Subject: Gantry-mounted welding robot, 60 a year

Hello,

We supply welding cells to mid-sized builders of tipper bodies. Their floor frames are still welded by hand, and they can't find the welders. We want a gantry-mounted robot arm for arc welding, delivered as a complete station with its stands and clamps. We expect to sell 60 a year.

The largest frame has a plate 1,500 mm wide, with 72 mm ribs on top. It is 3,100 mm long with its end girder, which is up to 2,300 mm across, and weighs 300 kg. All seams on the upper side must be welded in one clamping, with the wire leaning up to 45° from upright. Frames are tacked by hand, so a seam can lie 3 mm off the drawing. The torch should get from one end of the frame to the other within 8 s.

A fork truck brings the frame in from one long side. Nothing on that side may stand taller than 900 mm. Machine and stands must fit on 5 × 5 m of floor and under a duct at 3.2 m. We put the fence outside that. The crane in these halls lifts 1.5 t, so no single lift may exceed it.

The wrist must carry 6 kg on an ISO 9409-1-40-4-M6 face, so that our customers' torches fit. Wire comes on 15 kg spools, 300 mm across and 103 mm wide. The hall has a 63 A, 380 V three-phase socket, of which we can use 30 kW, and air at 6 bar. Expect spatter, fume and grinding dust.

The cell must suit ISO 10218. A teacher works inside with the gate open. If someone is trapped, a colleague must be able to free the arm without mains power.

Please send us a worked design.

Regards,
Cell projects

## Design

## What the frame asks of the reach

The torch tip lies 519 mm from the wrist centre, almost on the last axis, and its neck bends the wire by 22°. A 45° wire therefore needs only 23° of lean at the wrist. For the outer seam of the far rib, the wrist must go 519 × sin 23° = 203 mm beyond the plate's edge.

## Carrying the arm without blocking the truck

| Option | Result |
|---|---|
| Portal, legs on both sides | The second rail and leg stand where the truck drives. Out. |
| Arm standing on a floor track | From 300 mm beside the plate, the far seam is 1,800 mm away, beyond an arm of 1,416 mm. Out. |
| Column on a floor track, boom over the frame, arm hanging | Loading side open, wrist above the work. **Chosen.** |
| Arm fixed to the boom | Reaches the seams, but hangs over the frame during loading. Out. |
| Arm on a slide along the boom | Parks beside the column. **Chosen.** |

The track gives 2,522 mm between buffers, the slide 1,135 mm. The arm has 600 mm from shoulder to elbow and 666 mm from elbow to wrist centre, on a 150 mm shoulder offset.

## A boom sized by sag

The boom is sized for 3.5 kN from the arm, about twice its weight, plus 1.1 kN for the slide itself, at most 1,979 mm from the column's middle.

- Boom: a welded box, 260 × 376 mm, walls 9.5 mm. Sag is 4,600 × 1,731³ / (3 × 210,000 × 239 × 10⁶) = 0.16 mm.
- Column: 380 mm square, walls 12.7 mm. Its bending lowers the arm by 9.1 × 10⁶ × 1,871 × 1,979 / (210,000 × 420 × 10⁶) = 0.38 mm.
- The weakest boom section is at the cable opening in the top plate, with about 8.6 kN m. Stress there is about 10 MPa, so stiffness rules.

At full outreach the load's tipping moment about the near rail roughly equals what the carriage's weight holds down. The guides must therefore also hold upward: two size 45 profile rails, 950 mm apart, with four blocks.

## Eight axes, need against supply

Moving masses are estimates: 1,830 kg on the track, 290 kg on the boom. The payload's centre is taken 150 mm out from the flange and 80 mm off its axis.

| Axis | Needed | Rated |
|---|---|---|
| Track | 1,830 kg × 1 m/s² = 1.8 kN | 9.55 N m × 15 × 0.9 / 0.030 m = 4.3 kN |
| Cross | 290 kg × 1 m/s² = 0.3 kN | 2.5 kN; same motor as J3 |
| J1 | 50 kg m² × 5 rad/s² = 250 N m | 385 N m |
| J2 | (13×0.30 + 20×0.65 + 7×1.05 + 2×1.27 + 6×1.53) × 9.81 = 353 N m | 412 N m |
| J3 | (20×0.05 + 7×0.45 + 2×0.67 + 6×0.93) × 9.81 = 109 N m | 167 N m |
| J4, J5 | (6 × √(0.26² + 0.08²) + 2 × 0.04) × 9.81 = 17 N m | 39 and 22 N m |
| J6 | 6 × 9.81 × 0.08 = 5 N m | 7 N m |

J1 to J3 use cycloidal reducers, J4 to J6 strain wave units. Their own bearings carry the links; at J5 a ball bearing in the other side of the fork helps. The J1 and J4 motors stand beside their axes and drive through spur gears, which leaves both centres hollow for cables. The wrist motors sit in the forearm and drive by belts.

Every axis motor has a brake. J2's holds 8 × 141 = 1,128 N m, over three times the load.

## Pieces for 60 stations a year

Sixty a year pays for sand-casting patterns, but not for dies.

| Pieces | Material | Process and what it asks |
|---|---|---|
| Bed, stands, welder frame | S235 sections | Sawn and welded; rail pads milled afterwards in one set-up |
| Pinion guards | S235 tube and plate | Sawn, laser cut, welded, zinc plated |
| Column, boom, slide, deck | S235 plate | Laser or flame cut, welded; only seats, joints and rail pads are faced |
| Base, turret | Ductile iron | Sand cast, milled; mostly 1.5° draft and 3 mm stock |
| Upper arm, elbow, forearm, wrist housing, side covers | A356 | Sand cast, milled |
| J4 gear case, torch holder | 6061-T6 | Milled |
| J1 and J4 pinions, J4 wheel | 16MnCr5 | Turned, hobbed, case hardened, ground |
| Cable tubes, trunnion, cross shaft, tool flange | C45 | Turned |
| Wrist nose, bearing cap, torch adapter | 6061-T6 | Turned |
| Cabinet shell and door, slide cover, chain trough | DC01 | Laser cut, bent, painted |
| Control boards | FR4 | Etched, assembled |

Motors, reducers, guides, racks, energy chains, clamps, welder, wire feeder and torch are bought.

## Leading cables through turning joints

Mains, gas, air and welding return come through a chain beside the track. A second chain on the boom feeds the slide, with the signal leads farthest from the welding hose.

In J1, six 9 mm cables lie round one of 6 mm. The bundle is 33 mm across and passes a 38 mm bush. A free loop in the base lets about 0.7 m of it twist. In J4, two 9 mm cables lie side by side in a 19 mm bore. The welding hose hangs outside the arm, where it can be changed quickly.

## Stopping, teaching and freeing

Two safety relays drop both contactors and the drives' torque. One takes the stop buttons. The other takes the gate switch in automatic, or the pendant's enabling switch in teaching. The brakes lose their 24 V through the contactors, whatever the controller does. A station on the cabinet's back lifts any one brake, fed without mains from the 24 V battery beside it.

## Building and servicing it

1. Weld and machine the bed; level, grout and anchor it; fit rails, racks and deck.
2. Bolt the column to the deck and the boom to the column. Ream and dowel both joints once the frame is square.
3. Fit the slide and its drive.
4. Build the arm on the bench from the base outward, then bolt it under the slide.
5. Fit welder, cabinet and torch, pull the cables, and set the arm's zero by its drilled marks.

A lubricator oils all eight guide blocks. The racks are greased by hand. Encoder cells are changed with the control on.

## Check against the brief

| Target | Verdict |
|---|---|
| All upper seams, wire at 45° | Reach met; access under the clamps to be tested. The limit switches act 90 mm (track) and 25 mm (slide) before the buffers. With the plate's free end level with the bed's end, the last 85 mm or so of the far rib's outer seam would need a 40° wire. The arm is nearly straight there. The four stands therefore hold the frame 150 mm farther toward the end girder. That leaves 150 − 85 = 65 mm to spare at this corner, and about 270 − 150 = 120 mm at the girder. The four clamp arms cross the long ribs' outer seams, 89 mm above them; access there is to be tested. |
| Seams 3 mm off | To be tested; a laser seam finder sits beside the torch |
| End to end in 8 s | Met: 2,342 mm at 500 mm/s, about 5.2 s with ramps; the arm covers the rest meanwhile |
| Loading side under 900 mm | Met: open clamps reach about 765 mm |
| 5 × 5 m floor | Met by all that stands on the floor: 4.1 × 4.3 m with hoses. Missed by the arm, which can swing farther out, until the safety monitor stops it short of the fence |
| 3.2 m height | Met by the gantry: 2,875 mm, at the boom's chain. Missed by the arm until the safety-rated monitor keeps it below the duct: turned fully upward, the torch could reach about 3.3 m |
| 1.5 t per lift | Met: the bed is heaviest, about 1.0 t |
| 300 kg frame on the stands | Met: even on a single post it makes only 300 × 9.81 / 7,580 mm² = 0.4 MPa |
| 6 kg, ISO flange | Flange met: four M6 on a 40 mm circle. The torques above hold the 6 kg at rest, but at J1's 5 rad/s², J2 would need 353 + 35 kg m² × 5 = 528 N m, above its rated 412. Its acceleration must stay under (412 − 353) / 35 = 1.7 rad/s², unless the peak ratings of its reducer and motor are shown to allow more |
| 15 kg spools | Met: closed case, 326 × 120 mm |
| 63 A, 30 kW | Current met: 38 A welder + 16 A drives + under 1 A control = 55 A. Power is an estimated 30 kW, 23 kW of it for the welder; that leaves no margin and is to be measured |
| Air at 6 bar | Met: clamps and torch cleaner use it |
| Spatter, fume, dust | To be tested: the arm's joints are sealed, the guide blocks have wipers, and the cabinet has a door gasket and a filter behind its upper vents, but the fan's vents have none and need one before release, and the racks lie open |
| ISO 10218, freeing without mains | Missed until the safety monitor and the port covers named below are in. Stop circuits are provided, to be proved at acceptance. With a teacher inside, the control must also keep the torch to 250 mm/s; the model doesn't show that, so it has to be set up and proved too. Freeing without mains is met: all eight brakes together draw 4 A, so even half of the battery's 7 Ah lasts 3.5 / 4 = 0.9 h, and a charger keeps it full |

Trade-offs, of which I accept the first two only with their remedies:

- J2 to J6 have only software limits. If these fail, the arm could swing through the fence or into the duct, so a safety-rated monitor of track, slide and J1 to J3 must cut the drives first. It needs safety-rated encoders in those five motors, and its stopping distances are to be worked out. J1 has a stop pin at ±170.6°. A full-speed run-in stresses it to an estimated 770 MPa. The model's pins are to ISO 2338, unhardened, and would bend; this one must be a hardened ISO 8734 pin, still to be tested.
- The racks are open, so the fence is essential. It doesn't protect the teacher inside, so a steel cup travels round each pinion and covers the mesh, with gaps of 8 mm at most. Only where the cross pinion passes two 88 mm ports in the boom's front is its cup open behind, so these ports need thin covers, at most 3 mm high with their screws. To change the track pinion, its gearbox's screws must come out.
- Bed, column and boom need a large planer mill, which means outside work.
- The torch lead bends to about 95 mm radius and will be a wearing part.

The model that follows doesn't have the safety monitor, the port covers, the filter for the fan's vents or the hardened stop pin yet. I won't release it for building before all four are in.

design.py (build123d, millimetres) builds the pieces and their assembly, and ends with product, the parts list, where each made piece names the folder of its shop programs. Part 1 of 7:

FILE: design.py
"""Cantilever gantry welding robot: a floor track, a column with a boom, a cross slide and a hanging six-axis arm."""

import functools
import math
from bisect import bisect
from collections import namedtuple
from itertools import accumulate

from build123d import *


X, Y, Z = Vector(1, 0, 0), Vector(0, 1, 0), Vector(0, 0, 1)
SIDES = (-1, 1)
HERE = Location()


def on(point, normal, across=None):
    """A place on a face: its z points out of the metal."""
    return Plane(point, x_dir=across or (Y if normal.X else X), z_dir=normal).location


def spots(normal, points):
    return [on(point, normal) for point in points]


def ring(at, circle, count, start=0):
    return [at * Rot(0, 0, start + 360 * k / count) * Pos(circle / 2, 0) for k in range(count)]


def grid(at, xs, ys):
    return [at * Pos(x, y) for x in xs for y in ys]


def row(count, pitch, middle=0):
    return [middle + (k - (count - 1) / 2) * pitch for k in range(count)]


def lifted(places, height):
    return [at * Pos(0, 0, height) for at in places]


def flipped(places):
    return [at * Rot(180, 0, 0) for at in places]


# ---------------------------------------------------------------- stock and standards
# Sheet and plate gauges, bar and tube in the shop's inch sizes
G14, G12, G11 = 1.9, 2.66, 3.04
P5, P6, P10, P13, P19, P25, P32 = 4.76, 6.35, 9.53, 12.7, 19.05, 25.4, 31.75
INCH = 25.4
DRAFT, STOCK = 1.5, 3  # castings: draft, and stock on machined faces
FIT = 0.04  # taken off a spigot that slides into its bore
PRESS = 0.03  # added to a spigot that is pressed into its bore, or taken off the hole that keeps a pin
PIN_SLIP = 0.03  # added to the hole of a piece that is set on its pins
RUN = 0.1  # between the fixed and the moving part of a bought unit
PITCH = {3: 0.5, 4: 0.7, 5: 0.8, 6: 1, 8: 1.25, 10: 1.5, 12: 1.75, 16: 2, 18: 1, 20: 2.5, 22: 1.5, 25: 1.5, 32: 1.5}
CLEAR = {3: 3.4, 4: 4.5, 5: 5.5, 6: 6.6, 8: 9, 10: 11, 12: 13.5, 16: 17.5, 20: 22}
HEAD = {3: 5.5, 4: 7, 5: 8.5, 6: 10, 8: 13, 10: 16, 12: 18, 16: 24, 20: 30}  # ISO 4762
SINK = {3: 6.2, 4: 8, 5: 9.5, 6: 11, 8: 14.5, 10: 17.5, 12: 20}
KEYWAY = {5: 2.3, 6: 2.8, 10: 3.3}  # DIN 6885: the hub's depth by the key's width

# Bought drive units, by their catalogue's outer sizes
Servo = namedtuple("Servo", "flange length plate pilot lip circle screw shaft reach key end")
SERVO_180 = Servo(180, 295, 18, 114.3, 3, 200, 12, 35, 79, 10, 12)
SERVO_110 = Servo(110, 170, 12, 95, 5, 130, 8, 19, 55, 6, 6)
SERVO_80 = Servo(80, 145, 8, 70, 3, 90, 5, 19, 35, 6, 6)
SERVO_60 = Servo(60, 115, 7, 50, 3, 70, 4, 14, 30, 5, 4)
SERVO_40 = Servo(40, 100, 5, 30, 2.5, 46, 4, 8, 17, 0, 0)
Planetary = namedtuple("Planetary", "size length pilot circle screw shaft reach key end servo")
TRACK_GEARBOX = Planetary(155, 157, 120, 140, 10, 32, 106, 10, 12, SERVO_180)
CROSS_GEARBOX = Planetary(90, 110, 68, 80, 6, 22, 71, 6, 8, SERVO_80)
Bolts = namedtuple("Bolts", "count circle size")
Reducer = namedtuple("Reducer", "outside body length front back case hub output deep input")
RV_50C = Reducer(222, 182, 68, 23, 45, Bolts(8, 204, 10), 160, Bolts(9, 120, 10), 20, 60)
RV_42N = Reducer(159, 132, 66, 20, 40, Bolts(12, 146, 6), 118, Bolts(9, 90, 10), 20, 32)
RV_20E = Reducer(145, 118, 65, 20, 38, Bolts(12, 132, 6), 105, Bolts(6, 76, 10), 20, 32)
WAVE_25 = Reducer(116, 94, 44, 14, 26, Bolts(12, 105, 4), 86, Bolts(9, 77, 4), 10, 38)
WAVE_17 = Reducer(79, 63, 33, 26, 33, Bolts(6, 71, 4), 44, Bolts(6, 27, 5), 9, 8)
WAVE_14 = Reducer(73, 56, 44, 19, 26, Bolts(8, 65, 3), 44, Bolts(6, 23, 4), 8, 6)
REGISTER = 3  # how deep a reducer's hub sits in its link
Guide = namedtuple("Guide", "width height pitch screw grip top block length square bolt deep")
GUIDE_45 = Guide(45, 38, 105, 12, 21, 70, 86, 140, 60, 10, 17)  # HGH45CA
GUIDE_30 = Guide(28, 26, 80, 8, 14, 45, 60, 98, 40, 8, 10)  # HGH30CA
Rack = namedtuple("Rack", "module teeth size holes screw grip pinion")
TRACK_RACK = Rack(3, 212, 29, 16, 8, 20, 20)
CROSS_RACK = Rack(2, 240, 24, 12, 6, 17, 25)
RACK_HOLE_PITCH = 125

# ---------------------------------------------------------------- features
Cut = namedtuple("Cut", "kind at size depth more")
CUTS = []  # the machined features of what has been built, in order: the programs follow them


def block(xs, ys, zs, mode=Mode.ADD, at=HERE):
    with Locations(at * Pos(min(xs), min(ys), min(zs))):
        Box(*(abs(b - a) for a, b in (xs, ys, zs)), align=Align.MIN, mode=mode)


def span(size, middle=0):
    return middle - size / 2, middle + size / 2


def rod(places, d, start, end, mode=Mode.ADD):
    with Locations(*lifted(places if isinstance(places, list) else [places], (start + end) / 2)):
        Cylinder(d / 2, abs(end - start), mode=mode)


def outline(points, radius=0):
    """A polygon; a point may carry a corner radius of its own."""
    with BuildSketch() as sketch:
        turn = sum(a[0] * b[1] - a[1] * b[0] for a, b in zip(points, [*points[1:], points[0]]))
        Polygon(*[p[:2] for p in points[:: 1 if turn > 0 else -1]], align=None)
        for p in points:
            if r := p[2] if len(p) > 2 else radius:
                fillet(sketch.vertices().sort_by_distance((*p[:2], 0))[0], r)
    return sketch.sketch


def oblong(xs, ys, radius=0):
    return outline([(xs[0], ys[0]), (xs[1], ys[0]), (xs[1], ys[1]), (xs[0], ys[1])], radius)


def disc(d, middle=(0, 0)):
    with BuildSketch() as sketch, Locations(middle):
        Circle(d / 2)
    return sketch.sketch


def egg(a, ra, b, rb):
    """Two circles and their common tangents."""
    a, b = Vector(*a), Vector(*b)
    way = (b - a).normalized()
    turn = math.degrees(math.acos((ra - rb) / (b - a).length))
    left, right = way.rotate(Axis.Z, turn), way.rotate(Axis.Z, -turn)
    with BuildSketch() as sketch:
        with BuildLine():
            ThreePointArc(a + left * ra, a - way * ra, a + right * ra)
            Line(a + right * ra, b + right * rb)
            ThreePointArc(b + right * rb, b + way * rb, b + left * rb)
            Line(b + left * rb, a + left * ra)
        make_face()
    return sketch.sketch


def prism(sketch, at, start, end, mode=Mode.ADD):
    extrude(at * Pos(0, 0, start) * sketch, end - start, dir=Plane(at).z_dir, mode=mode)


def turned(profile, at=HERE, mode=Mode.ADD):
    """A profile of (radius, z) points, revolved about the z of its place."""
    revolve(at * Rot(90, 0, 0) * outline(profile), Axis(at.position, Plane(at).z_dir), mode=mode)


def lump(sketch, at, above, below=0, edge=0, draft=DRAFT):
    """A cast body: an outline on the parting, drawn to both sides with draft and a rounded edge."""
    with BuildPart() as whole:
        for height, side in ((above, 1), (below, -1)):
            if height:
                with BuildPart(mode=Mode.PRIVATE) as half:
                    extrude(sketch, height, taper=draft)
                    if edge and height > edge:
                        fillet(half.edges().group_by(Axis.Z)[-1], edge)
                add(at * (half.part if side > 0 else half.part.mirror(Plane.XY)))
    return whole.part


def tube(w, h, wall, length, at=HERE):
    """Box section along z, with the corner radius of a cold-formed tube."""
    CUTS.append(Cut("tube", at, (w, h), length, wall))
    prism(oblong(span(w), span(h), 2 * wall), at, *span(length))
    prism(oblong(span(w - 2 * wall), span(h - 2 * wall), wall), at, *span(length), Mode.SUBTRACT)


def fold(at, width, t, angle, leg):
    """A bend and its straight leg on a sheet's edge (x outward, the sheet from z = 0 to t); gives the leg's far edge."""
    r = bend_radius(t)
    pivot = t + r if angle > 0 else -r
    plane = Plane(at)
    revolve(at * Plane.YZ.location * oblong(span(width), (0, t)), Axis(plane.from_local_coords((0, 0, pivot)), plane.y_dir * (-1 if angle > 0 else 1)), abs(angle))
    root = at * Pos(0, 0, pivot) * Rot(0, -angle, 0) * Pos(0, 0, -pivot)
    block((0, leg), span(width), (0, t), at=root)
    CUTS.append(Cut("fold", at, width, t, (angle, root)))
    return root * Pos(leg, 0)


def bend_radius(t):
    return math.ceil(1.25 * t)


def bend_room(t):
    return bend_radius(t) + t


def drilled(places, d, depth, kind="drill"):
    """Through holes; as "ream" or "sink" they may be blind."""
    CUTS.extend(Cut(kind, at, d, depth, None) for at in places)
    rod(places, d, -depth, 0, Mode.SUBTRACT)


def cleared(places, m, depth, sink=0):
    """Clearance holes for screws of size m, with a counterbore of that depth."""
    drilled(places, CLEAR[m], depth)
    if sink:
        drilled(places, SINK[m], sink, "sink")


def tapped(places, m, depth, through=False):
    CUTS.extend(Cut("tap", at, m, depth, through) for at in places)
    rod(places, m, -depth, 0, Mode.SUBTRACT)
    if not through:
        rod(places, round(m - PITCH[m], 1), -depth - 3 * PITCH[m], -depth, Mode.SUBTRACT)


def seat(at, d, depth, stock=0, fit=False):
    """A round, flat-bottomed recess under a face, through that much stock; a fit is bored and has a lead-in."""
    CUTS.append(Cut("bore" if fit else "seat", at, d, depth, stock))
    rod(at, d, -depth, stock, Mode.SUBTRACT)
    if fit:
        turned([(0, -0.5), (d / 2, -0.5), (d / 2 + 0.5, 0), (0, 0)], at, Mode.SUBTRACT)


def faced(at, w, l, stock=STOCK + 1):
    """A pad milled flat within w x l."""
    CUTS.append(Cut("face", at, (w, l), 0, stock))
    prism(oblong(span(w), span(l), 0.375 * INCH), at, 0, stock, Mode.SUBTRACT)


def grease_port(at, wall, m=6):
    """A spot face, z = 0, and a tapped passage for a nipple or a plug."""
    seat(at * Pos(0, 0, 2), 2 * m + 2, 2, 2)
    drilled([at], round(m - PITCH[m], 1), wall)
    tapped([at], m, m + 2)


MARK_D, MARK_DEEP = 3, 2


def zero_mark(at):
    """A drilled spot. The spots on both sides of a joint stand in line at its zero, which tells the encoder its turn"""
    CUTS.append(Cut("mark", at, MARK_D, MARK_DEEP, None))
    rod(at, MARK_D, -MARK_DEEP, 2, Mode.SUBTRACT)


def keyed(d, key, start, end, at=HERE):
    """A bore with its DIN 6885 keyway toward x."""
    rod(at, d, start, end, Mode.SUBTRACT)
    block((0, d / 2 + KEYWAY[key]), span(key), (start, end), Mode.SUBTRACT, at)


def flank(module, teeth, r, backlash):
    """Half the angle that a 20 degree involute tooth takes at the radius r."""
    pitch, press = module * teeth / 2, math.radians(20)
    lean = math.acos(min(1, pitch * math.cos(press) / r))
    return (math.pi * module / 2 - backlash) / (2 * pitch) + math.tan(press) - press - math.tan(lean) + lean


def gear_outline(module, teeth):
    """Spur teeth, the first on x."""
    pitch = module * teeth / 2
    root, tip = pitch - 1.25 * module, pitch + module
    foot = max(root, pitch * math.cos(math.radians(20)))

    def point(k, r, side):
        angle = 2 * math.pi * k / teeth + side * flank(module, teeth, r, BACKLASH * module)
        return r * math.cos(angle), r * math.sin(angle)

    edges = []
    for k in range(teeth):
        for side in SIDES:
            edges.append(Edge.make_three_point_arc(*(point(k, r, side) for r in (foot, pitch, tip))))
            if foot > root:
                edges.append(Edge.make_line(point(k, root, side), point(k, foot, side)))
        edges += [Edge.make_line(point(k, tip, -1), point(k, tip, 1)), Edge.make_line(point(k, root, 1), point(k + 1, root, -1))]
    return Face(Wire(edges))


BACKLASH = 0.06  # of the module, off each tooth


# ---------------------------------------------------------------- flowing cast bodies
def section(x, y0, y1, z0, z1, n):
    """The outline across x, widest at z = 0, the parting. n: 2 an ellipse, 6 nearly square."""
    y, half, edges = (y0 + y1) / 2, (y1 - y0) / 2, []
    for high in (z1, z0):
        lean = math.tan(math.radians(DRAFT)) * abs(high)
        turns = [k * math.pi / 400 for k in range(401)]
        rise = [abs(math.sin(t)) ** (2 / n) if 0 < k < 400 else 0 for k, t in enumerate(turns)]
        fine = [Vector(x, y + (half - lean * r) * math.copysign(abs(math.cos(t)) ** (2 / n), math.cos(t)), high * r) for t, r in zip(turns, rise)]
        run = [0, *accumulate((b - a).length for a, b in zip(fine, fine[1:]))]
        stops = [(bisect(run, s := run[-1] * k / 16) - 1, s) for k in range(1, 16)]
        points = [fine[0], *(fine[i] + (fine[i + 1] - fine[i]) * ((s - run[i]) / (run[i + 1] - run[i])) for i, s in stops), fine[-1]]
        ways = [Vector(0, -lean, way * high).normalized() * (run[-1] / 16) for way in (1, -1)]
        edges.append(Edge.make_spline(points, ways, parameters=list(range(17)), scale=False))
    return Wire(edges)


def even(rows, count=20):
    """Rows at even steps, on curves that pass through the given ones and never overshoot them."""
    steps = [b[0] - a[0] for a, b in zip(rows, rows[1:])]
    rates = [[(v - u) / h for u, v in zip(a, b)] for a, b, h in zip(rows, rows[1:], steps)]
    slopes = [rates[0], *([2 * p * q / (p + q) if p * q > 0 else 0 for p, q in zip(a, b)] for a, b in zip(rates, rates[1:])), rates[-1]]
    out = []
    for i in range(count):
        s, k = i * sum(steps) / (count - 1), 0
        while k < len(steps) - 1 and s > steps[k]:
            s, k = s - steps[k], k + 1
        t, h = s / steps[k], steps[k]
        out.append([(1 + 2 * t) * (1 - t) ** 2 * a + t * (1 - t) ** 2 * h * p + t * t * (3 - 2 * t) * b + t * t * (t - 1) * h * q
                    for a, b, p, q in zip(rows[k], rows[k + 1], slopes[k], slopes[k + 1])])
    return out


def flowing(rows, at):
    """A smooth solid through rows of (x, half width, depth under the parting, height over it, fullness)."""
    return Solid.make_loft([Plane(at) * section(x, -half, half, -under, over, n) for x, half, under, over, n in even(rows)])


# ---------------------------------------------------------------- standard parts
@functools.cache
def cap_screw(m, length):
    """ISO 4762"""
    with BuildPart() as p:
        turned([(0, -length), (m / 2 - 0.5, -length), (m / 2, 0.5 - length), (m / 2, 0), (HEAD[m] / 2, 0), (HEAD[m] / 2, 0.9 * m), (HEAD[m] / 2 - 0.1 * m, m), (0, m)])
        prism(hexagon({3: 2.5, 4: 3, 5: 4, 6: 5, 8: 6, 10: 8, 12: 10, 16: 14, 20: 17}[m]), HERE, 0.45 * m, m, Mode.SUBTRACT)
    return p.part


@functools.cache
def button_screw(m, length):
    """ISO 7380"""
    head, high, key = {3: (5.7, 1.65, 2), 4: (7.6, 2.2, 2.5), 5: (9.5, 2.75, 3), 6: (10.5, 3.3, 4), 8: (14, 4.4, 5)}[m]
    with BuildPart() as p:
        turned([(0, -length), (m / 2, -length), (m / 2, 0), (head / 2, 0), (head / 2, 0.15 * high), (0.42 * head, 0.55 * high), (0.25 * head, high), (0, high)])
        prism(hexagon(key), HERE, 0.35 * high, high, Mode.SUBTRACT)
    return p.part


@functools.cache
def set_screw(m, length):
    """ISO 4026"""
    with BuildPart() as p:
        turned([(0, -length), (0.38 * m, -length), (m / 2, 0.12 * m - length), (m / 2, 0), (0, 0)])
        prism(hexagon(m / 2), HERE, -0.4 * length, 0, Mode.SUBTRACT)
    return p.part


@functools.cache
def hex_nut(m):
    """ISO 4032"""
    across, high = {4: (7, 3.2), 6: (10, 5.2), 10: (16, 8.4), 16: (24, 14.8)}[m]
    with BuildPart() as p:
        prism(hexagon(across), HERE, 0, high)
        rod(HERE, m, 0, high, Mode.SUBTRACT)
    return p.part


@functools.cache
def hex_bolt(m, length):
    """ISO 4017"""
    across, high = {16: (24, 10)}[m]
    with BuildPart() as p:
        turned([(0, -length), (m / 2 - 1, -length), (m / 2, 1 - length), (m / 2, 0), (0, 0)])
        prism(hexagon(across), HERE, 0, high)
    return p.part


@functools.cache
def dowel(d, length, relieved=0):
    """ISO 2338, on z = 0. A diamond pin's head is relieved over that length, and bears only toward y."""
    with BuildPart() as p:
        turned([(0, 0), (0.4 * d, 0), (d / 2, 0.1 * d), (d / 2, length - 0.1 * d), (0.4 * d, length), (0, length)])
        for turn in (30, -30, 150, 210) if relieved else ():
            block((0.35 * d, d), span(d), (length - relieved, length), Mode.SUBTRACT, Rot(0, 0, turn))
    return p.part


def facing(at, other):
    """That place, turned so that its x lies along the line to the other."""
    x, y, _ = (at.inverse() * other).position
    return at * Rot(0, 0, math.degrees(math.atan2(y, x)))


@functools.cache
def sleeve(outside, bore, length):
    """A washer, a seal or one ring of a bearing, on z = 0."""
    with BuildPart() as p:
        rod(HERE, outside, 0, length)
        if bore:
            rod(HERE, bore, 0, length, Mode.SUBTRACT)
    return p.part


GRIP = 0.4  # by which rubber is larger than its hole


@functools.cache
def make_grommet(d, wall):
    """Lines a cable port; z = 0 is the wall's outside."""
    with BuildPart() as p:
        turned([(d / 2 - 3, -wall), ((d + GRIP) / 2, -wall), ((d + GRIP) / 2, 0), (d / 2 + 6, 0), (d / 2 + 6, 5, 3), (d / 2 - 3, 5, 3)])
    return p.part


@functools.cache
def make_grease_nipple():
    """DIN 71412 A, M6"""
    with BuildPart() as p:
        turned([(0, -5.5), (3, -5.5), (3, 3), (2.2, 4), (2.2, 6), (3.25, 7.5), (2.2, 10), (0, 10)])
        prism(hexagon(7), HERE, 0, 3)
    return p.part


def hexagon(across):
    with BuildSketch() as sketch:
        RegularPolygon(across / 2, 6, major_radius=False)
    return sketch.sketch


# ---------------------------------------------------------------- bought drive units
def servo_holes(s, at=HERE):
    return ring(at, s.circle, 4, 45)


PILOT_CORD, PILOT_GROOVE_W, PILOT_GROOVE_DEEP = 1.5, 2.1, 1.15  # the O-ring under a motor that closes a grease room


def sealed_seat(at, d, depth):
    """A spigot's bore, with room for an O-ring at its mouth."""
    seat(at, d + 2 * PILOT_GROOVE_W, PILOT_GROOVE_DEEP)
    seat(at * Pos(0, 0, -PILOT_GROOVE_DEEP), d, depth - PILOT_GROOVE_DEEP, fit=True)


def motor_seat(at, s):
    sealed_seat(at, s.pilot, s.lip + 1)


@functools.cache
def make_pilot_ring(d):
    with BuildPart() as p, Locations((0, 0, PILOT_GROOVE_DEEP / 2)):
        Torus((d + PILOT_CORD) / 2, PILOT_CORD / 2)
    return p.part


def shoulder(s):
    return s.lip + 2


def end_hole(s):
    return [Pos(0, 0, s.reach)]


@functools.cache
def make_servo(s):
    """Stator, brake and encoder in their case; the shaft leaves along z, the plug stands toward x."""
    half, corner = s.flange / 2, (s.circle / 2 - HEAD[s.screw] / 2 - 0.5) * math.sqrt(2) - s.flange / 2
    frame = outline([(a * u, b * v) for a, b, swap in ((1, 1, 0), (-1, 1, 1), (-1, -1, 0), (1, -1, 1)) for u, v in [(half, corner), (corner, half)][:: -1 if swap else 1]])
    back = round(0.8 * s.length)
    with BuildPart() as p:
        prism(oblong(span(s.flange), span(s.flange), s.flange / 10), HERE, -s.plate, 0)
        prism(frame, HERE, -back, -s.plate)
        turned([(0, -s.length), (0.7 * half, -s.length, s.flange / 15), (0.7 * half, -back), (0, -back)])  # encoder cap
        turned([(0.95 * half, -0.55 * s.length), (s.flange, -0.55 * s.length), (s.flange, 1.5 - 0.55 * s.length), (0.95 * half, 1.5 - 0.55 * s.length)], mode=Mode.SUBTRACT)  # seam of the brake
        block((0, half), span(0.3 * s.flange), (-back, 3 - s.length))  # plug
        rod(HERE, s.pilot - FIT, 0, s.lip)
        rod(HERE, s.shaft + 4 + RUN, -0.75 * s.length, s.lip, Mode.SUBTRACT)
        rod(HERE, 0.55 * s.flange + 1, -0.5 * s.length - RUN, -s.plate - 8 + RUN, Mode.SUBTRACT)
        cleared(servo_holes(s), s.screw, s.plate)
    return p.part


@functools.cache
def make_servo_rotor(s):
    with BuildPart() as p:
        rod(HERE, s.shaft + 4, 1 - 0.75 * s.length, shoulder(s) if s.key else s.lip)
        rod(HERE, 0.55 * s.flange, -0.5 * s.length, -s.plate - 8)
        shaft_end(s, shoulder(s) if s.key else s.lip)
    return p.part


def shaft_end(s, start):
    """A keyed shaft with a tapped end, or a small one with a flat."""
    rod(HERE, s.shaft - 0.02, start, s.reach)
    if s.key:
        block((0, s.shaft / 2 + KEYWAY[s.key] - 0.3), span(s.key - 0.02), (start + 3, s.reach - 2))
        tapped(end_hole(s), s.end, 2.5 * s.end)
    else:
        block((s.shaft / 2 - FLAT, s.shaft), span(s.shaft), (start + 2, s.reach), Mode.SUBTRACT)


FLAT = 0.5  # depth of the flat under a set screw


def gearbox_holes(g, at=HERE):
    return ring(at, g.circle, 4, 45)


def gearbox_back(g):
    return Pos(0, 0, -g.length)


def hub_end(g):
    return g.servo.reach + 4 - g.length


@functools.cache
def make_gearbox(g):
    s = g.servo
    with BuildPart() as p:
        rod(HERE, g.size, -g.length, 0)
        prism(oblong(span(max(s.flange, g.size + 2)), span(max(s.flange, g.size + 2)), s.flange / 10), HERE, -g.length, s.flange / 5 - g.length)
        rod(HERE, g.pilot - FIT, 0, 6)
        rod(HERE, s.pilot, -g.length, s.lip + 1 - g.length, Mode.SUBTRACT)
        rod(HERE, g.shaft + 10 + RUN, -30, 6, Mode.SUBTRACT)
        rod(HERE, 0.65 * g.size + RUN, hub_end(g), -25 + RUN, Mode.SUBTRACT)
        rod(HERE, s.shaft + 20 + RUN, -g.length, hub_end(g), Mode.SUBTRACT)
        tapped(gearbox_holes(g), g.screw, 2 * g.screw)
        tapped(flipped(servo_holes(s, gearbox_back(g))), s.screw, 2 * s.screw)
    return p.part


@functools.cache
def make_gearbox_output(g, rack):
    with BuildPart() as p:
        rod(HERE, 0.65 * g.size, hub_end(g) + RUN, -25)  # planet carrier
        rod(HERE, g.shaft + 10, -25, pinion_seat(g, rack))
        shaft_end(g, pinion_seat(g, rack))
    return p.part


def pinion_seat(g, rack):
    return g.reach + 1 - rack.size


@functools.cache
def make_gearbox_input(g):
    """The sun's keyed hub."""
    s = g.servo
    with BuildPart() as p:
        rod(HERE, s.shaft + 20, shoulder(s) - g.length, hub_end(g) - RUN)
        rod(HERE, s.shaft - 0.02, -g.length, hub_end(g) - 3, Mode.SUBTRACT)
        block((0, s.shaft / 2 + KEYWAY[s.key]), span(s.key), (-g.length, hub_end(g) - 3), Mode.SUBTRACT)
    return p.part


def case_holes(r, at=HERE):
    """On the flange's front, toward the output."""
    return flipped(ring(at * Pos(0, 0, r.front), r.case.circle, r.case.count, 180 / r.case.count if r is RV_50C else 0))


def output_holes(r, at=HERE):
    """On the output face; the J4 unit has none over its pinion."""
    holes = flipped(ring(at, r.output.circle, r.output.count, 180 / r.output.count))
    return holes[1:-1] if r is WAVE_25 else holes


CORD, GROOVE_W, GROOVE_DEEP, GROOVE_BACK = 2, 2.7, 1.6, 6  # the O-ring on a cycloidal reducer's spigot


def make_o_ring(r):
    with BuildPart() as p, Locations((0, 0, r.back + GROOVE_BACK)):
        Torus(r.body / 2 - GROOVE_DEEP + CORD / 2, CORD / 2)
    return p.part


@functools.cache
def make_reducer_case(r):
    """The output face is z = 0, the motor lies toward z."""
    with BuildPart() as p:
        rod(HERE, r.body - FIT, REGISTER + (1 if r.body < 70 else 3), r.length)
        rod(HERE, r.outside, r.front, r.back)
        rod(HERE, r.hub + RUN, 0, r.length - 5, Mode.SUBTRACT)
        rod(HERE, r.hub + 4 + RUN, 14 - RUN, 22 + RUN, Mode.SUBTRACT)  # main bearing
        rod(HERE, r.input + RUN, 0, r.length, Mode.SUBTRACT)
        cleared(case_holes(r), r.case.size, r.back - r.front)
        if r in (RV_50C, RV_42N, RV_20E):
            turned([(x, r.back + GROOVE_BACK + z * GROOVE_W / 2) for x, z in ((r.body / 2 - GROOVE_DEEP, -1), (r.body, -1), (r.body, 1), (r.body / 2 - GROOVE_DEEP, 1))], mode=Mode.SUBTRACT)
    return p.part


J1_VENT, VENT_D = Pos(0, 70), 5  # where grease leaves the J1 reducer by its output face


@functools.cache
def make_reducer_output(r):
    with BuildPart() as p:
        rod(HERE, r.hub - FIT, 0, r.length - 5 - RUN)
        rod(HERE, r.hub + 4, 14, 22)
        rod(HERE, r.input + RUN, 0 if r in (RV_50C, WAVE_25) else 12, r.length, Mode.SUBTRACT)
        if r in (RV_50C, WAVE_25, WAVE_17, WAVE_14):
            rod(HERE, r.input + 8 + RUN, 16 - RUN, 24 + RUN, Mode.SUBTRACT)  # the input's bearing
        if r is RV_50C:
            rod(J1_VENT, VENT_D, 0, r.length, Mode.SUBTRACT)
        tapped(output_holes(r), r.output.size, r.deep)
    return p.part


# ================================================================ guides and racks
def rail_holes(g, count, at=HERE):
    return grid(at, row(count, g.pitch), [0])


def block_holes(g, at=HERE):
    return grid(at * Pos(0, 0, g.top), span(g.square), span(g.square))


def rail_section(g, play=0):
    w, h = g.width / 2 + play, g.height + play
    side = [(w, 0), (w, 0.3 * h), (w - 4, 0.45 * h), (w - 4, 0.6 * h), (w, 0.75 * h), (w, h - 2), (w - 2, h)]
    return outline(side + [(-y, z) for y, z in side[::-1]])


@functools.cache
def make_rail(g, length, count):
    """Along x, on z = 0."""
    with BuildPart() as p:
        prism(rail_section(g), on((0, 0, 0), X), *span(length))
        cleared(lifted(rail_holes(g, count), g.height), g.screw, g.height, g.height - g.grip)
    return p.part


@functools.cache
def make_guide_block(g):
    with BuildPart() as p:
        block(span(0.7 * g.length), span(g.block), (g.height / 4, g.top))
        block(span(g.length), span(g.block - 2), (g.height / 4, g.top - 2))  # ball returns and wipers
        prism(rail_section(g, RUN / 2), on((0, 0, 0), X), *span(g.length), Mode.SUBTRACT)
        tapped(block_holes(g), g.bolt, g.deep)
    return p.part


def rack_length(r):
    return r.teeth * r.module * math.pi


def rack_holes(r, at=HERE):
    return grid(at, row(r.holes, RACK_HOLE_PITCH), [r.module - r.size + 0.38 * r.size])


def pinion_turn(r, along):
    """How far a pinion stands turned at that distance from its rack's middle."""
    return -math.degrees(along / (r.module * r.pinion / 2))


@functools.cache
def make_rack(r):
    """Along x, on z = 0; the pitch line is y = 0 and the teeth point to y."""
    step, slope, half = r.module * math.pi, math.tan(math.radians(20)), rack_length(r) / 2
    thick = step / 4 - BACKLASH * r.module / 2
    tooth = [(side * (thick - y * slope), y) for side, y in ((-1, -1.25 * r.module), (-1, r.module), (1, r.module), (1, -1.25 * r.module))]
    edge = [(middle + x, y) for middle in row(r.teeth, step) for x, y in tooth]
    with BuildPart() as p:
        prism(outline([(-half, r.module - r.size), (-half, -1.25 * r.module), *edge, (half, -1.25 * r.module), (half, r.module - r.size)]), HERE, 0, r.size)
        cleared(lifted(rack_holes(r), r.size), r.screw, r.size, r.size - r.grip)
    return p.part


@functools.cache
def make_rack_pinion(r, g):
    with BuildPart() as p:
        prism(gear_outline(r.module, r.pinion), HERE, 0, r.size)
        keyed(g.shaft, g.key, 0, r.size)
    return p.part


@functools.cache
def make_buffer(d, m, stud):
    with BuildPart() as p:
        turned([(0, -stud), (m / 2, -stud), (m / 2, 0), (d / 2, 0), (d / 2, 0.4 * d), (0.46 * d, 0.45 * d), (d / 2, 0.5 * d), (d / 2, 1.1 * d, d / 5), (0, 1.1 * d)])
    return p.part


Device = namedtuple("Device", "w h d")  # a bought box that two screws hold
Chain = namedtuple("Chain", "width height radius pitch lower upper")
CHAIN_END, CHAIN_CHEEK, CHAIN_FOOT = 50, 12, 3  # length of a chain's end brackets, thickness of its cheeks and of its fixed bracket


COMB_L, COMB_PITCH = 24, 14  # every line is tied to a comb at both ends of its chain


def comb(c, x, z, t):
    for y in row(int((c.width - 2 * CHAIN_CHEEK) / COMB_PITCH), COMB_PITCH):
        block((x, x + COMB_L), span(6, y), (z, z + t))
        block((x + COMB_L - 4, x + COMB_L), span(10, y), (z, z + t))


def chain_holes(c):
    """Under the fixed end, and under the moving end."""
    return [grid(Pos(x - CHAIN_END / 2, 0, z), [0], span(c.width - 60)) for x, z in ((c.lower, 0), (c.upper, 2 * c.radius - c.height))]


@functools.cache
def make_chain(c):
    """An energy chain: its loop stands over the origin, and both runs leave toward x."""
    mid, cheek = c.radius - c.height / 2, CHAIN_CHEEK
    straight = [(x, c.radius + side * mid, 0) for side, run in ((-1, c.lower), (1, c.upper)) for x in range(c.pitch // 2, run - CHAIN_END - 10, c.pitch)]
    count = round(math.pi * mid / c.pitch)
    bent = [(-mid * math.sin(math.radians(a)), c.radius - mid * math.cos(math.radians(a)), a) for a in row(count, 180 / count, 90)]
    links = [Pos(x, 0, z) * Rot(0, a, 0) for x, z, a in straight + bent]
    inner = c.radius - c.height
    band = outline([(c.lower, 0), (c.lower, c.height), (-inner, c.height, inner - 0.5), (-inner, c.radius + inner, inner - 0.5), (c.upper, c.radius + inner),
                    (c.upper, 2 * c.radius), (-c.radius, 2 * c.radius, c.radius - 0.5), (-c.radius, 0, c.radius - 0.5)])
    with BuildPart() as p:
        for side in SIDES:
            prism(band, on((0, 0, 0), -Y), side * (c.width / 2 - cheek), side * c.width / 2)
        with Locations(*[at * Pos(0, 0, side * (c.height / 2 - 10)) for at in links for side in SIDES]):
            Box(0.4 * c.pitch, c.width - cheek, 5)  # cross bars
        with Locations(*[at * Pos(0, side * c.width / 2, 0) for at in links for side in SIDES]):
            Box(4, 6, c.height + 2, mode=Mode.SUBTRACT)  # gaps between the links
        block((c.upper - CHAIN_END, c.upper), span(c.width - cheek), (c.radius + inner, c.radius + inner + 5))
        comb(c, c.upper, c.radius + inner, 5)
        cleared(lifted(chain_holes(c)[1], 5), 6, 5)
    return p.part


@functools.cache
def make_chain_foot(c):
    with BuildPart() as p:
        block((c.lower - CHAIN_END, c.lower), span(c.width - 2 * CHAIN_CHEEK - RUN), (0, CHAIN_FOOT))
        comb(c, c.lower, 0, CHAIN_FOOT)
        cleared(lifted(chain_holes(c)[0], CHAIN_FOOT), 6, CHAIN_FOOT)
    return p.part


# ================================================================ track
RAIL_X = (-600, 350)
BED_X, GAUGE = sum(RAIL_X) / 2, RAIL_X[1] - RAIL_X[0]
SECTION = rack_length(TRACK_RACK)  # racks and pads come in two such lengths; a rail is one piece over both
BED_Y, BED_L = -400, 4000  # the track's middle and length
SECTION_Y = row(2, SECTION, BED_Y)
BEAM_W, BEAM_H, BEAM_WALL = 6 * INCH, 12 * INCH, 0.375 * INCH
BEAM_TOP = P19 + BEAM_H
PAD_T = 31
PAD_TOP = BEAM_TOP + PAD_T
LEFT_PAD_W, RIGHT_PAD_W = 3 * INCH, 4.5 * INCH
RAIL_SCREWS = 38
PAD_SHIFT = (SECTION - RAIL_SCREWS / 2 * GUIDE_45.pitch) / 2  # of a pad's rail holes, toward the track's middle
RIDGE = 3  # the master rail and its rack lie against it; the other rail is set parallel by running the blocks
RACK_OUT = 72  # from the right rail to the rack's pitch line
FOOT_Y = row(5, 920, BED_Y)
FOOT_W, FOOT_L = 280, 200
ANCHOR_HOLES, JACK_HOLES = (grid(Pos(0, 0, P19), span(FOOT_W - 60), [y]) for y in span(FOOT_L - 50))
JACK_L = 50  # the levelling screws stand drawn back; a plate is grouted once it is level
TRACK_FEET = grid(HERE, RAIL_X, FOOT_Y)
TIE_W, TIE_H, TIE_WALL = 4 * INCH, 6 * INCH, 0.25 * INCH  # cross members
TREAD_W, TREAD_L, TREAD_GAP = 850, 972, 2
TREAD_Y = row(4, TREAD_L + TREAD_GAP, BED_Y)
BEARER_W, BEARER_H, BEARER_L = 3 * INCH, 3 * INCH, 855
THIN_WALL, THICK_WALL = 0.125 * INCH, 0.25 * INCH  # the thick one takes an M6 thread
BEARER_Y = row(5, TREAD_L + TREAD_GAP, BED_Y)
TREAD_RIB_X = row(4, 260, BED_X)  # they let it bear a person
TREAD_Z = BEAM_TOP + BEARER_H
TREAD_SCREW_X, TREAD_SCREW_IN = row(3, 380), 18
STUD_PITCH, STUD_D, STUD_H = 54, 8, 2  # the tread's raised pattern
STOP_W, STOP_H = 170, 470
TRACK_BUFFER, TRACK_BUFFER_Z = 80, 440
TUBE = 1.5 * INCH  # light square tube
TROUGH_X, TROUGH_W, TROUGH_H, TROUGH_L, TROUGH_Y = 830, 300, 90, 2500, -1100
OUTRIGGER_Y = row(3, 1100, TROUGH_Y)
OUTRIGGER_X = (RAIL_X[1] + BEAM_W / 2, TROUGH_X + TROUGH_W / 2)
ALONG_TRACK = Rot(0, 0, -90)
TRACK_RAILS = [Pos(x, BED_Y, PAD_TOP) * ALONG_TRACK for x in RAIL_X]
LEFT_PADS = [Pos(RAIL_X[0], y, PAD_TOP) * ALONG_TRACK * Rot(0, 0, turn) for y, turn in zip(SECTION_Y, (0, 180))]
RIGHT_PADS = [Pos(RAIL_X[1], y, PAD_TOP) * ALONG_TRACK for y in SECTION_Y]
RACK_ON_PAD = Pos(0, RACK_OUT)
BEAM_ENDS = [on((x, BED_Y + side * BED_L / 2, P19), Y * -side, X * side) for x in RAIL_X for side in SIDES]
TRACK_STOPS = lifted(BEAM_ENDS, -P19)
STOP_HOLES = grid(HERE, span(90), span(BEAM_H - 60, BEAM_H / 2))
STOP_BUFFER = Pos(0, TRACK_BUFFER_Z - P19)
TREAD_HOLES = grid(Pos(0, 0, G11), TREAD_SCREW_X, span(TREAD_L - 2 * TREAD_SCREW_IN))
TROUGH_HOLES = grid(Pos(0, 0, G12), span(TROUGH_W - 40), [y - TROUGH_Y for y in OUTRIGGER_Y])
TRACK_CHAIN = Chain(230, 64, 258, 90, 1080, 1350)
DECK_GRIP = P25  # what is left of the deck over a block's seat
DECK_Z = PAD_TOP + GUIDE_45.top + DECK_GRIP
CHAIN_ARM = 3 * INCH
TROUGH_Z = DECK_Z + CHAIN_ARM + P10 + TRACK_CHAIN.height - 2 * TRACK_CHAIN.radius - G12
TRACK_CHAIN_AT = Pos(TROUGH_X, -1125, TROUGH_Z + G12) * Rot(0, 0, 90)
BED_STUD, TROUGH_STUD = Pos(RAIL_X[1] + 200, OUTRIGGER_Y[-1], TROUGH_Z), on((TROUGH_X - TROUGH_W / 2, 110, TROUGH_Z + TROUGH_H / 2), -X)  # they earth the track


@functools.cache
def make_bed_beam():
    with BuildPart() as p:
        tube(BEAM_W, BEAM_H, BEAM_WALL, BED_L)
    return p.part


@functools.cache
def make_cross_member():
    with BuildPart() as p:
        tube(TIE_W, TIE_H, TIE_WALL, GAUGE - BEAM_W)
    return p.part


@functools.cache
def make_foot_plate():
    with BuildPart() as p:
        prism(oblong(span(FOOT_W), span(FOOT_L), 8), HERE, 0, P19)
        rod(ANCHOR_HOLES, 22, -P19, 0, Mode.SUBTRACT)  # for M16 floor anchors
        tapped(JACK_HOLES, 16, P19, through=True)
    return p.part


def ridge(g, rack, rack_at):
    """From the rail's side to the rack's back."""
    return g.width / 2, rack_at.position.Y + rack.module - rack.size


def rail_pad(width, middle, length, thick, g, count, rack=None, rack_at=HERE, shift=0):
    """A bar whose top, z = 0, and holes are cut in one set-up after welding."""
    with BuildPart() as p:
        block(span(length), span(width, middle), (-thick, 0))
        tapped(rail_holes(g, count, Pos(shift, 0)), g.screw, thick, through=True)
        if rack:
            block(span(length), ridge(g, rack, rack_at), (0, RIDGE))
            tapped(rack_holes(rack, rack_at), rack.screw, min(thick, 18), through=thick <= 18)
    return p.part


@functools.cache
def make_rail_pad():
    return rail_pad(LEFT_PAD_W, 0, SECTION, PAD_T, GUIDE_45, RAIL_SCREWS // 2, shift=-PAD_SHIFT)


@functools.cache
def make_rack_pad(shift=-PAD_SHIFT):
    return rail_pad(RIGHT_PAD_W, 14, SECTION, PAD_T, GUIDE_45, RAIL_SCREWS // 2, TRACK_RACK, RACK_ON_PAD, shift)


def make_rear_rack_pad():
    return make_rack_pad(PAD_SHIFT)


@functools.cache
def make_tread_bearer():
    with BuildPart() as p:
        tube(BEARER_W, BEARER_H, THICK_WALL, BEARER_L, on((0, 0, 0), X))
        tapped(grid(Pos(0, 0, BEARER_H / 2), TREAD_SCREW_X, span(2 * TREAD_SCREW_IN + TREAD_GAP)), 6, THICK_WALL, through=True)
    return p.part


@functools.cache
def make_tread_rib():
    return square_tube(TREAD_L + TREAD_GAP - BEARER_W)


STUD_COUNT = (14, 16)


@functools.cache
def make_tread_plate():
    studs = grid(HERE, *(row(count, STUD_PITCH) for count in STUD_COUNT))
    with BuildPart() as p:
        block(span(TREAD_W), span(TREAD_L), (0, G11))
        for z, mode in ((G11, Mode.ADD), (0, Mode.SUBTRACT)):
            with Locations(*lifted(studs, z + STUD_H / 2)):
                Cone(STUD_D / 2 + STUD_H, STUD_D / 2, STUD_H, mode=mode)
        rod(TREAD_HOLES, 8, -G11, 0, Mode.SUBTRACT)
    return p.part


@functools.cache
def make_beam_end():
    """Closes the beam well under the pad's face, so that the cutter and the blocks pass over it"""
    with BuildPart() as p:
        prism(oblong(span(STOP_W), span(BEAM_H + 12, BEAM_H / 2), 6), HERE, -P19, 0)
        tapped(flipped(lifted(STOP_HOLES, -P19)), 16, P19, through=True)
    return p.part


@functools.cache
def make_track_stop():
    """Carries a buffer; it is screwed on when the rails and their blocks are fitted."""
    with BuildPart() as p:
        prism(outline([(-STOP_W / 2, 0), (STOP_W / 2, 0), (STOP_W / 2, STOP_H, 30), (-STOP_W / 2, STOP_H, 30)]), HERE, -P25, 0)
        cleared(STOP_HOLES, 16, P25)
        tapped([STOP_BUFFER], 12, P25, through=True)
    return p.part


@functools.cache
def make_outrigger():
    with BuildPart() as p:
        tube(TUBE, TUBE, THICK_WALL, OUTRIGGER_X[1] - OUTRIGGER_X[0], on((sum(OUTRIGGER_X) / 2 - TROUGH_X, 0, -TUBE / 2), X))
        tapped(grid(HERE, span(TROUGH_W - 40), [0]), 6, THICK_WALL, through=True)
    return p.part


def channel(width, height, length, t):
    """A sheet on z = 0 along y, both edges bent up."""
    block(span(width - 2 * bend_room(t)), span(length), (0, t))
    for turn in (0, 180):
        fold(Rot(0, 0, turn) * Pos(width / 2 - bend_room(t), 0), length, t, 90, height - bend_room(t))


def make_chain_trough():
    with BuildPart() as p:
        channel(TROUGH_W, TROUGH_H, TROUGH_L, G12)
        rod(TROUGH_HOLES, 8, -G12, 0, Mode.SUBTRACT)
        cleared([Pos(-TROUGH_X, -TROUGH_Y, -TROUGH_Z) * TRACK_CHAIN_AT * at for at in chain_holes(TRACK_CHAIN)[0]], 6, G12)
    return p.part


# ================================================================ carriage
DECK = Pos(0, 0, DECK_Z)  # the deck's top, under the column's middle
DECK_X, DECK_Y = (-670, 570), (-720, 620)
TRACK_BLOCK_Y = (-310, 460)
TRACK_BLOCKS = [Pos(x, y, -DECK_GRIP - GUIDE_45.top) * ALONG_TRACK for x in RAIL_X for y in TRACK_BLOCK_Y]
BLOCK_SEAT = (100, 170)  # four seats in one plane; the master rail's blocks lie against the right edge of theirs
BLOCK_SEATS = spots(-Z, [(x, y, -DECK_GRIP) for x in (RAIL_X[0], RAIL_X[1] + (GUIDE_45.block - BLOCK_SEAT[0]) / 2) for y in TRACK_BLOCK_Y])
TRACK_DRIVE = Pos(RAIL_X[1] + RACK_OUT + TRACK_RACK.module * TRACK_RACK.pinion / 2, -580, P13) * Rot(0, 180, 0)
TRACK_PINION_TURN = pinion_turn(TRACK_RACK, TRACK_DRIVE.position.Y - SECTION_Y[0])
TRACK_PLATE = (220, 250)
TRACK_PLATE_HOLES = grid(HERE, span(150), span(210))
TRACK_PLATE_PINS = grid(HERE, [0], span(220))  # reamed through plate and deck once the mesh is set
HEAVY_WASHER = {8: (21, 8.4, 4), 12: (30, 13, 6)}  # DIN 7349
TRACK_RANGE = tuple(stop.position.Y - side * 1.1 * TRACK_BUFFER - end for stop, end, side in zip(TRACK_STOPS, DECK_Y, SIDES))
COLUMN_FOOT_X, COLUMN_FOOT_W = (-530, 290), 500
JOINT_T = 29  # column foot, boom seat and boom flange, as faced on their weldments
COLUMN_SEAT = Pos(0, 0, -2)  # milled into the deck after welding
COLUMN_BOLTS = grid(HERE, (-490, -330, -110, 110, 250), span(444)) + grid(HERE, (-490, 250), [0])
COLUMN_PINS, FRAME_PIN = [Pos(-410, 222), Pos(180, -222)], 16  # reamed through both plates once the frame is square
CAGE_X, CAGE_Y, CAGE_H = (-508, 277), (-700, -260), 615  # the welder's frame
CAGE_MID = (sum(CAGE_X) / 2, sum(CAGE_Y) / 2)
CAGE_W, CAGE_D = CAGE_X[1] - CAGE_X[0], CAGE_Y[1] - CAGE_Y[0]
STAND_X, STAND_W, STAND_H = span(390, -125), 2 * INCH, 4 * INCH
STAND_FEET = [Pos(x, CAGE_MID[1]) * Rot(0, 0, turn) for x, turn in zip(STAND_X, (180, 0))]
STAND_HOLES = grid(HERE, [50], span(300))
CAGE_Z = P10 + STAND_H
SHELF_Z = CAGE_Z + P6
WELDER_AT = Pos(-105, -500, SHELF_Z)
WELDER_HOLES = grid(HERE, span(655), span(200))
OILER_AT = Pos(-130, -780, P6)
OILER_HOLES = grid(HERE, span(220), [0])
OILER_TRAY_HOLES = grid(Pos(OILER_AT.position.X, -670), span(180), [0])
CLEANER_AT = Pos(-425, 440)
CLEANER_POST, CLEANER_H = 3 * INCH, 590
CLEANER_FOOT_HOLES = grid(HERE, span(120), span(120))
CHAIN_ARM_X = (400, 950)
CHAIN_HEAD = Pos(TROUGH_X, TRACK_CHAIN_AT.position.Y + TRACK_CHAIN.upper - CHAIN_END / 2, TRACK_CHAIN_AT.position.Z + 2 * TRACK_CHAIN.radius - TRACK_CHAIN.height - DECK_Z)
TRACK_SWITCH = Pos(-652, 60)
SWITCH_L, SWITCH_GAP = 56, 3  # a switch's thread sets its gap
FLAG_L, FLAG_H = 120, DECK_Z - BEAM_TOP - SWITCH_L - SWITCH_GAP
TRACK_FLAG_Y = (TRACK_SWITCH.position.Y + TRACK_RANGE[0] + 30, TRACK_SWITCH.position.Y + TRACK_RANGE[1] - 30)
LINE_CLIP = (24, 14, 4)
LINE_CLIPS = grid(HERE, row(3, 100, -485), [DECK_Y[0] + 10])  # the oil lines of the left blocks are tied to them


def make_deck():
    drive, under_column = Pos(*tuple(TRACK_DRIVE.position)[:2]), P32 + COLUMN_SEAT.position.Z
    with BuildPart() as p:
        prism(oblong(DECK_X, DECK_Y, 15), HERE, -P32, 0)
        rod(drive, 168, -P32, 0, Mode.SUBTRACT)
        for at in BLOCK_SEATS:
            faced(at, *BLOCK_SEAT, P32 - DECK_GRIP)
        faced(COLUMN_SEAT * Pos(sum(COLUMN_FOOT_X) / 2, 0), COLUMN_FOOT_X[1] - COLUMN_FOOT_X[0] + 10, COLUMN_FOOT_W + 10, P32 - under_column)
        cleared(lifted([at for b in TRACK_BLOCKS for at in block_holes(GUIDE_45, b)], DECK_GRIP), GUIDE_45.bolt, DECK_GRIP)
        tapped([COLUMN_SEAT * at for at in COLUMN_BOLTS], 20, under_column, through=True)
        tapped([drive * at for at in TRACK_PLATE_HOLES], 12, P32, through=True)
        tapped([foot * at for foot in STAND_FEET for at in STAND_HOLES] + [CLEANER_AT * at for at in CLEANER_FOOT_HOLES], 10, P32, through=True)
        tapped(OILER_TRAY_HOLES, 8, P32, through=True)
        tapped([TRACK_SWITCH], 18, P32, through=True)
        tapped(LINE_CLIPS, 4, 10)
        drilled([drive * at for at in TRACK_PLATE_PINS], 10, P32, "ream")
        drilled([COLUMN_SEAT * at for at in COLUMN_PINS], FRAME_PIN, under_column, "ream")
    return p.part


@functools.cache
def make_line_clip():
    """A screw-on saddle for a cable tie."""
    w, l, t = LINE_CLIP
    with BuildPart() as p:
        prism(oblong(span(w), span(l), 2), HERE, 0, t)
        for x in span(w - 6):
            block(span(6, x), span(l - 4), (t, 2 * t))
        cleared([Pos(0, 0, t)], 4, t)
    return p.part


@functools.cache
def make_limit_flag():
    with BuildPart() as p:
        block(span(P10), span(FLAG_L), (0, FLAG_H))
    return p.part

def motor_plate(g, size, holes, m, t, pins, pin):
    """Carries a gearbox on z = 0; its slots set the pinion's mesh, and two dowels keep it."""
    with BuildPart() as p:
        prism(oblong(span(size[0]), span(size[1]), 12), HERE, 0, t)
        for at in holes:
            prism(egg((-3, 0), CLEAR[m] / 2, (3, 0), CLEAR[m] / 2), at, 0, t, Mode.SUBTRACT)
        seat(on((0, 0, 0), -Z), g.pilot, t, fit=True)
        cleared(flipped(gearbox_holes(g)), g.screw, t)
        drilled(flipped(pins), pin, t, "ream")
    return p.part


def make_track_motor_plate():
    return motor_plate(TRACK_GEARBOX, TRACK_PLATE, TRACK_PLATE_HOLES, 12, P13, TRACK_PLATE_PINS, 10)


TRACK_GUARD, CROSS_GUARD = (4 * INCH, 160, 130), (2.5 * INCH, 93, 83)  # the cups round the pinions: tube, ring, and depth from the gearbox


def guard_ring(g, cup):
    """The gearbox's screws hold it under the motor plate."""
    d, outside, _ = cup
    with BuildPart() as p:
        rod(HERE, outside, 0, P5)
        rod(HERE, d - 2 * THIN_WALL, 0, P5, Mode.SUBTRACT)
        cleared(lifted(gearbox_holes(g), P5), g.screw, P5)
    return p.part


def rack_window(g, rack, d, end):
    """Passes the rack, 4 mm from its teeth."""
    block((rack.module * (rack.pinion / 2 - 1) - 4, d), span(2 * d), (pinion_seat(g, rack) - 2, end), Mode.SUBTRACT)


def guard_tube(g, rack, cup, start):
    """In its gearbox's coordinates."""
    d, _, end = cup
    with BuildPart() as p:
        rod(HERE, d, start, end)
        rod(HERE, d - 2 * THIN_WALL, start, end, Mode.SUBTRACT)
        rack_window(g, rack, d, end)
    return p.part


def make_track_guard_ring():
    return guard_ring(TRACK_GEARBOX, TRACK_GUARD)


def make_track_guard_tube():
    return guard_tube(TRACK_GEARBOX, TRACK_RACK, TRACK_GUARD, P13 + P5)


def make_track_guard_floor():
    d, _, end = TRACK_GUARD
    with BuildPart() as p:
        rod(HERE, d, end, end + P5)
        rack_window(TRACK_GEARBOX, TRACK_RACK, d, end + P5)
    return p.part


def make_cross_guard_ring():
    return guard_ring(CROSS_GEARBOX, CROSS_GUARD)


def make_cross_guard_tube():
    """The boom's front closes its end, once the two ports that it passes are covered."""
    return guard_tube(CROSS_GEARBOX, CROSS_RACK, CROSS_GUARD, P10 + P5)


def make_chain_arm():
    """Reaches from the deck to the moving end of the track's chain."""
    with BuildPart() as p:
        tube(CHAIN_ARM, CHAIN_ARM, THIN_WALL, CHAIN_ARM_X[1] - CHAIN_ARM_X[0], on((sum(CHAIN_ARM_X) / 2 - TROUGH_X, 0, CHAIN_ARM / 2), X))
    return p.part


def chain_plate(c, xs, ys, t):
    with BuildPart() as p:
        prism(oblong(xs, ys, 6), HERE, -t, 0)
        tapped(grid(HERE, span(c.width - 60), [0]), 6, t, through=True)
    return p.part


def make_track_chain_plate():
    return chain_plate(TRACK_CHAIN, span(TRACK_CHAIN.width), span(CHAIN_END + 6), P10)


def square_tube(length, size=TUBE, height=None):
    with BuildPart() as p:
        tube(size, height or size, THIN_WALL, length)
    return p.part


@functools.cache
def make_cage_post():
    return square_tube(CAGE_H)


@functools.cache
def make_cage_rail():
    return square_tube(CAGE_W - 2 * TUBE)


@functools.cache
def make_cage_tie():
    return square_tube(CAGE_D - 2 * TUBE)


@functools.cache
def make_cage_stand():
    return square_tube(CAGE_D, STAND_W, STAND_H)


@functools.cache
def make_stand_foot():
    with BuildPart() as p:
        prism(oblong((-35, 70), span(CAGE_D), 6), HERE, 0, P10)
        rod(STAND_HOLES, 12, 0, P10, Mode.SUBTRACT)
    return p.part


def make_shelf():
    with BuildPart() as p:
        block(span(CAGE_W - 2 * TUBE - 2, CAGE_MID[0]), span(CAGE_D - 2 * TUBE - 2, CAGE_MID[1]), (0, P6))
        rod([foot * at for foot in STAND_FEET for at in STAND_HOLES], 30, 0, P6, Mode.SUBTRACT)  # for the driver
        tapped([Pos(0, 0, -CAGE_Z) * WELDER_AT * at for at in WELDER_HOLES], 6, P6, through=True)
    return p.part


def make_welder():
    """A 500 A inverter with its robot interface on top; the front faces the work."""
    side = outline([(-262, 80), (285, 80), (285, 505), (235, 505), (235, 560, 20), (-255, 560, 20), (-255, 505), (-275, 505), (-288, 380), (-288, 115), (-262, 115)])
    with BuildPart() as p:
        prism(side, on((0, 0, 0), -Y), -150, 150)
        block((-105, 130), span(220), (560, 596))
        for y in span(200):
            block(span(680), span(40, y), (0, 5))  # skids
            block(span(480), span(40, y), (5, 80))
        with Locations(*[Pos(-235, side * 150, z) for side in SIDES for z in row(13, 14, 235)]):
            Box(70, 6, 6, mode=Mode.SUBTRACT)  # louvres
        for side in SIDES:
            block((-275, 285), span(3, side * 150), span(3, 495), Mode.SUBTRACT)  # seam of the lid
            heads = [(x, z) for x in (-245, 265) for z in (100, 480)] + [(x, 100) for x in (-75, 95)] + [(x, 525) for x in (-225, -10, 205)] + [(265, 290)]
            rod(spots(Y * side, [(x, side * 150, z) for x, z in heads]), 11, 0, 3)  # screws of the side panel and the lid
            rod(spots(Y * side, [(x, side * 110, 578) for x in (-60, 85)]), 9, 0, 3)
        cleared(lifted(WELDER_HOLES, 5), 6, 5)
    return p.part


def make_welder_front():
    """The moulded bezel with its knobs and the two current sockets."""
    with BuildPart() as p:
        prism(outline([(-288, 115), (-288, 380), (-275, 505), (-255, 505), (-255, 545), (-290, 545, 12), (-320, 400, 60), (-320, 115, 20)]), on((0, 0, 0), -Y), -150, 150)
        rod(spots(-X, [(-320, y, 190) for y in span(160)]), 40, 0, 25)
        rod(spots(-X, [(-320, y, 340) for y in row(3, 80)]), 24, 0, 14)
    return p.part


def make_oiler_tray():
    x = OILER_AT.position.X
    with BuildPart() as p:
        block(span(260, x), (-850, -645), (0, P6))
        fold(Pos(x - 130, -780) * Rot(0, 0, 180), 140, P6, 90, 121)
        rod(OILER_TRAY_HOLES, 10, 0, P6, Mode.SUBTRACT)
        tapped([OILER_AT * at for at in OILER_HOLES], 6, P6, through=True)
    return p.part


def make_oiler_tank():
    with BuildPart() as p:
        prism(oblong(span(190), span(120), 20), HERE, 0, 165)
        block(span(240), span(30), (0, 5))
        prism(oblong(span(184), span(114), 17), HERE, 5, 165, Mode.SUBTRACT)
        cleared(lifted(OILER_HOLES, 5), 6, 5)
    return p.part


def make_oiler_pump():
    """Lid, pump, timer, gauge and filler of the central lubricator."""
    with BuildPart() as p:
        prism(oblong(span(204), span(136), 14), HERE, 165, 188)
        prism(oblong((-85, 32), span(110), 8), HERE, 188, 305)
        block((-70, 17), (-56, -53), (215, 285), Mode.SUBTRACT)  # keys and display
        rod(Pos(-25, 0), 45, 20, 165)
        rod(Pos(68, -30), 46, 188, 208)
        rod(Pos(66, 30), 12, 188, 235)
        rod(on((66, 30, 250), -Y), 44, -10, 14)
    return p.part


def make_cleaner_post():
    return square_tube(CLEANER_H, CLEANER_POST)


def make_cleaner_foot():
    with BuildPart() as p:
        prism(oblong(span(160), span(160), 10), HERE, 0, P10)
        rod(CLEANER_FOOT_HOLES, 12, 0, P10, Mode.SUBTRACT)
    return p.part
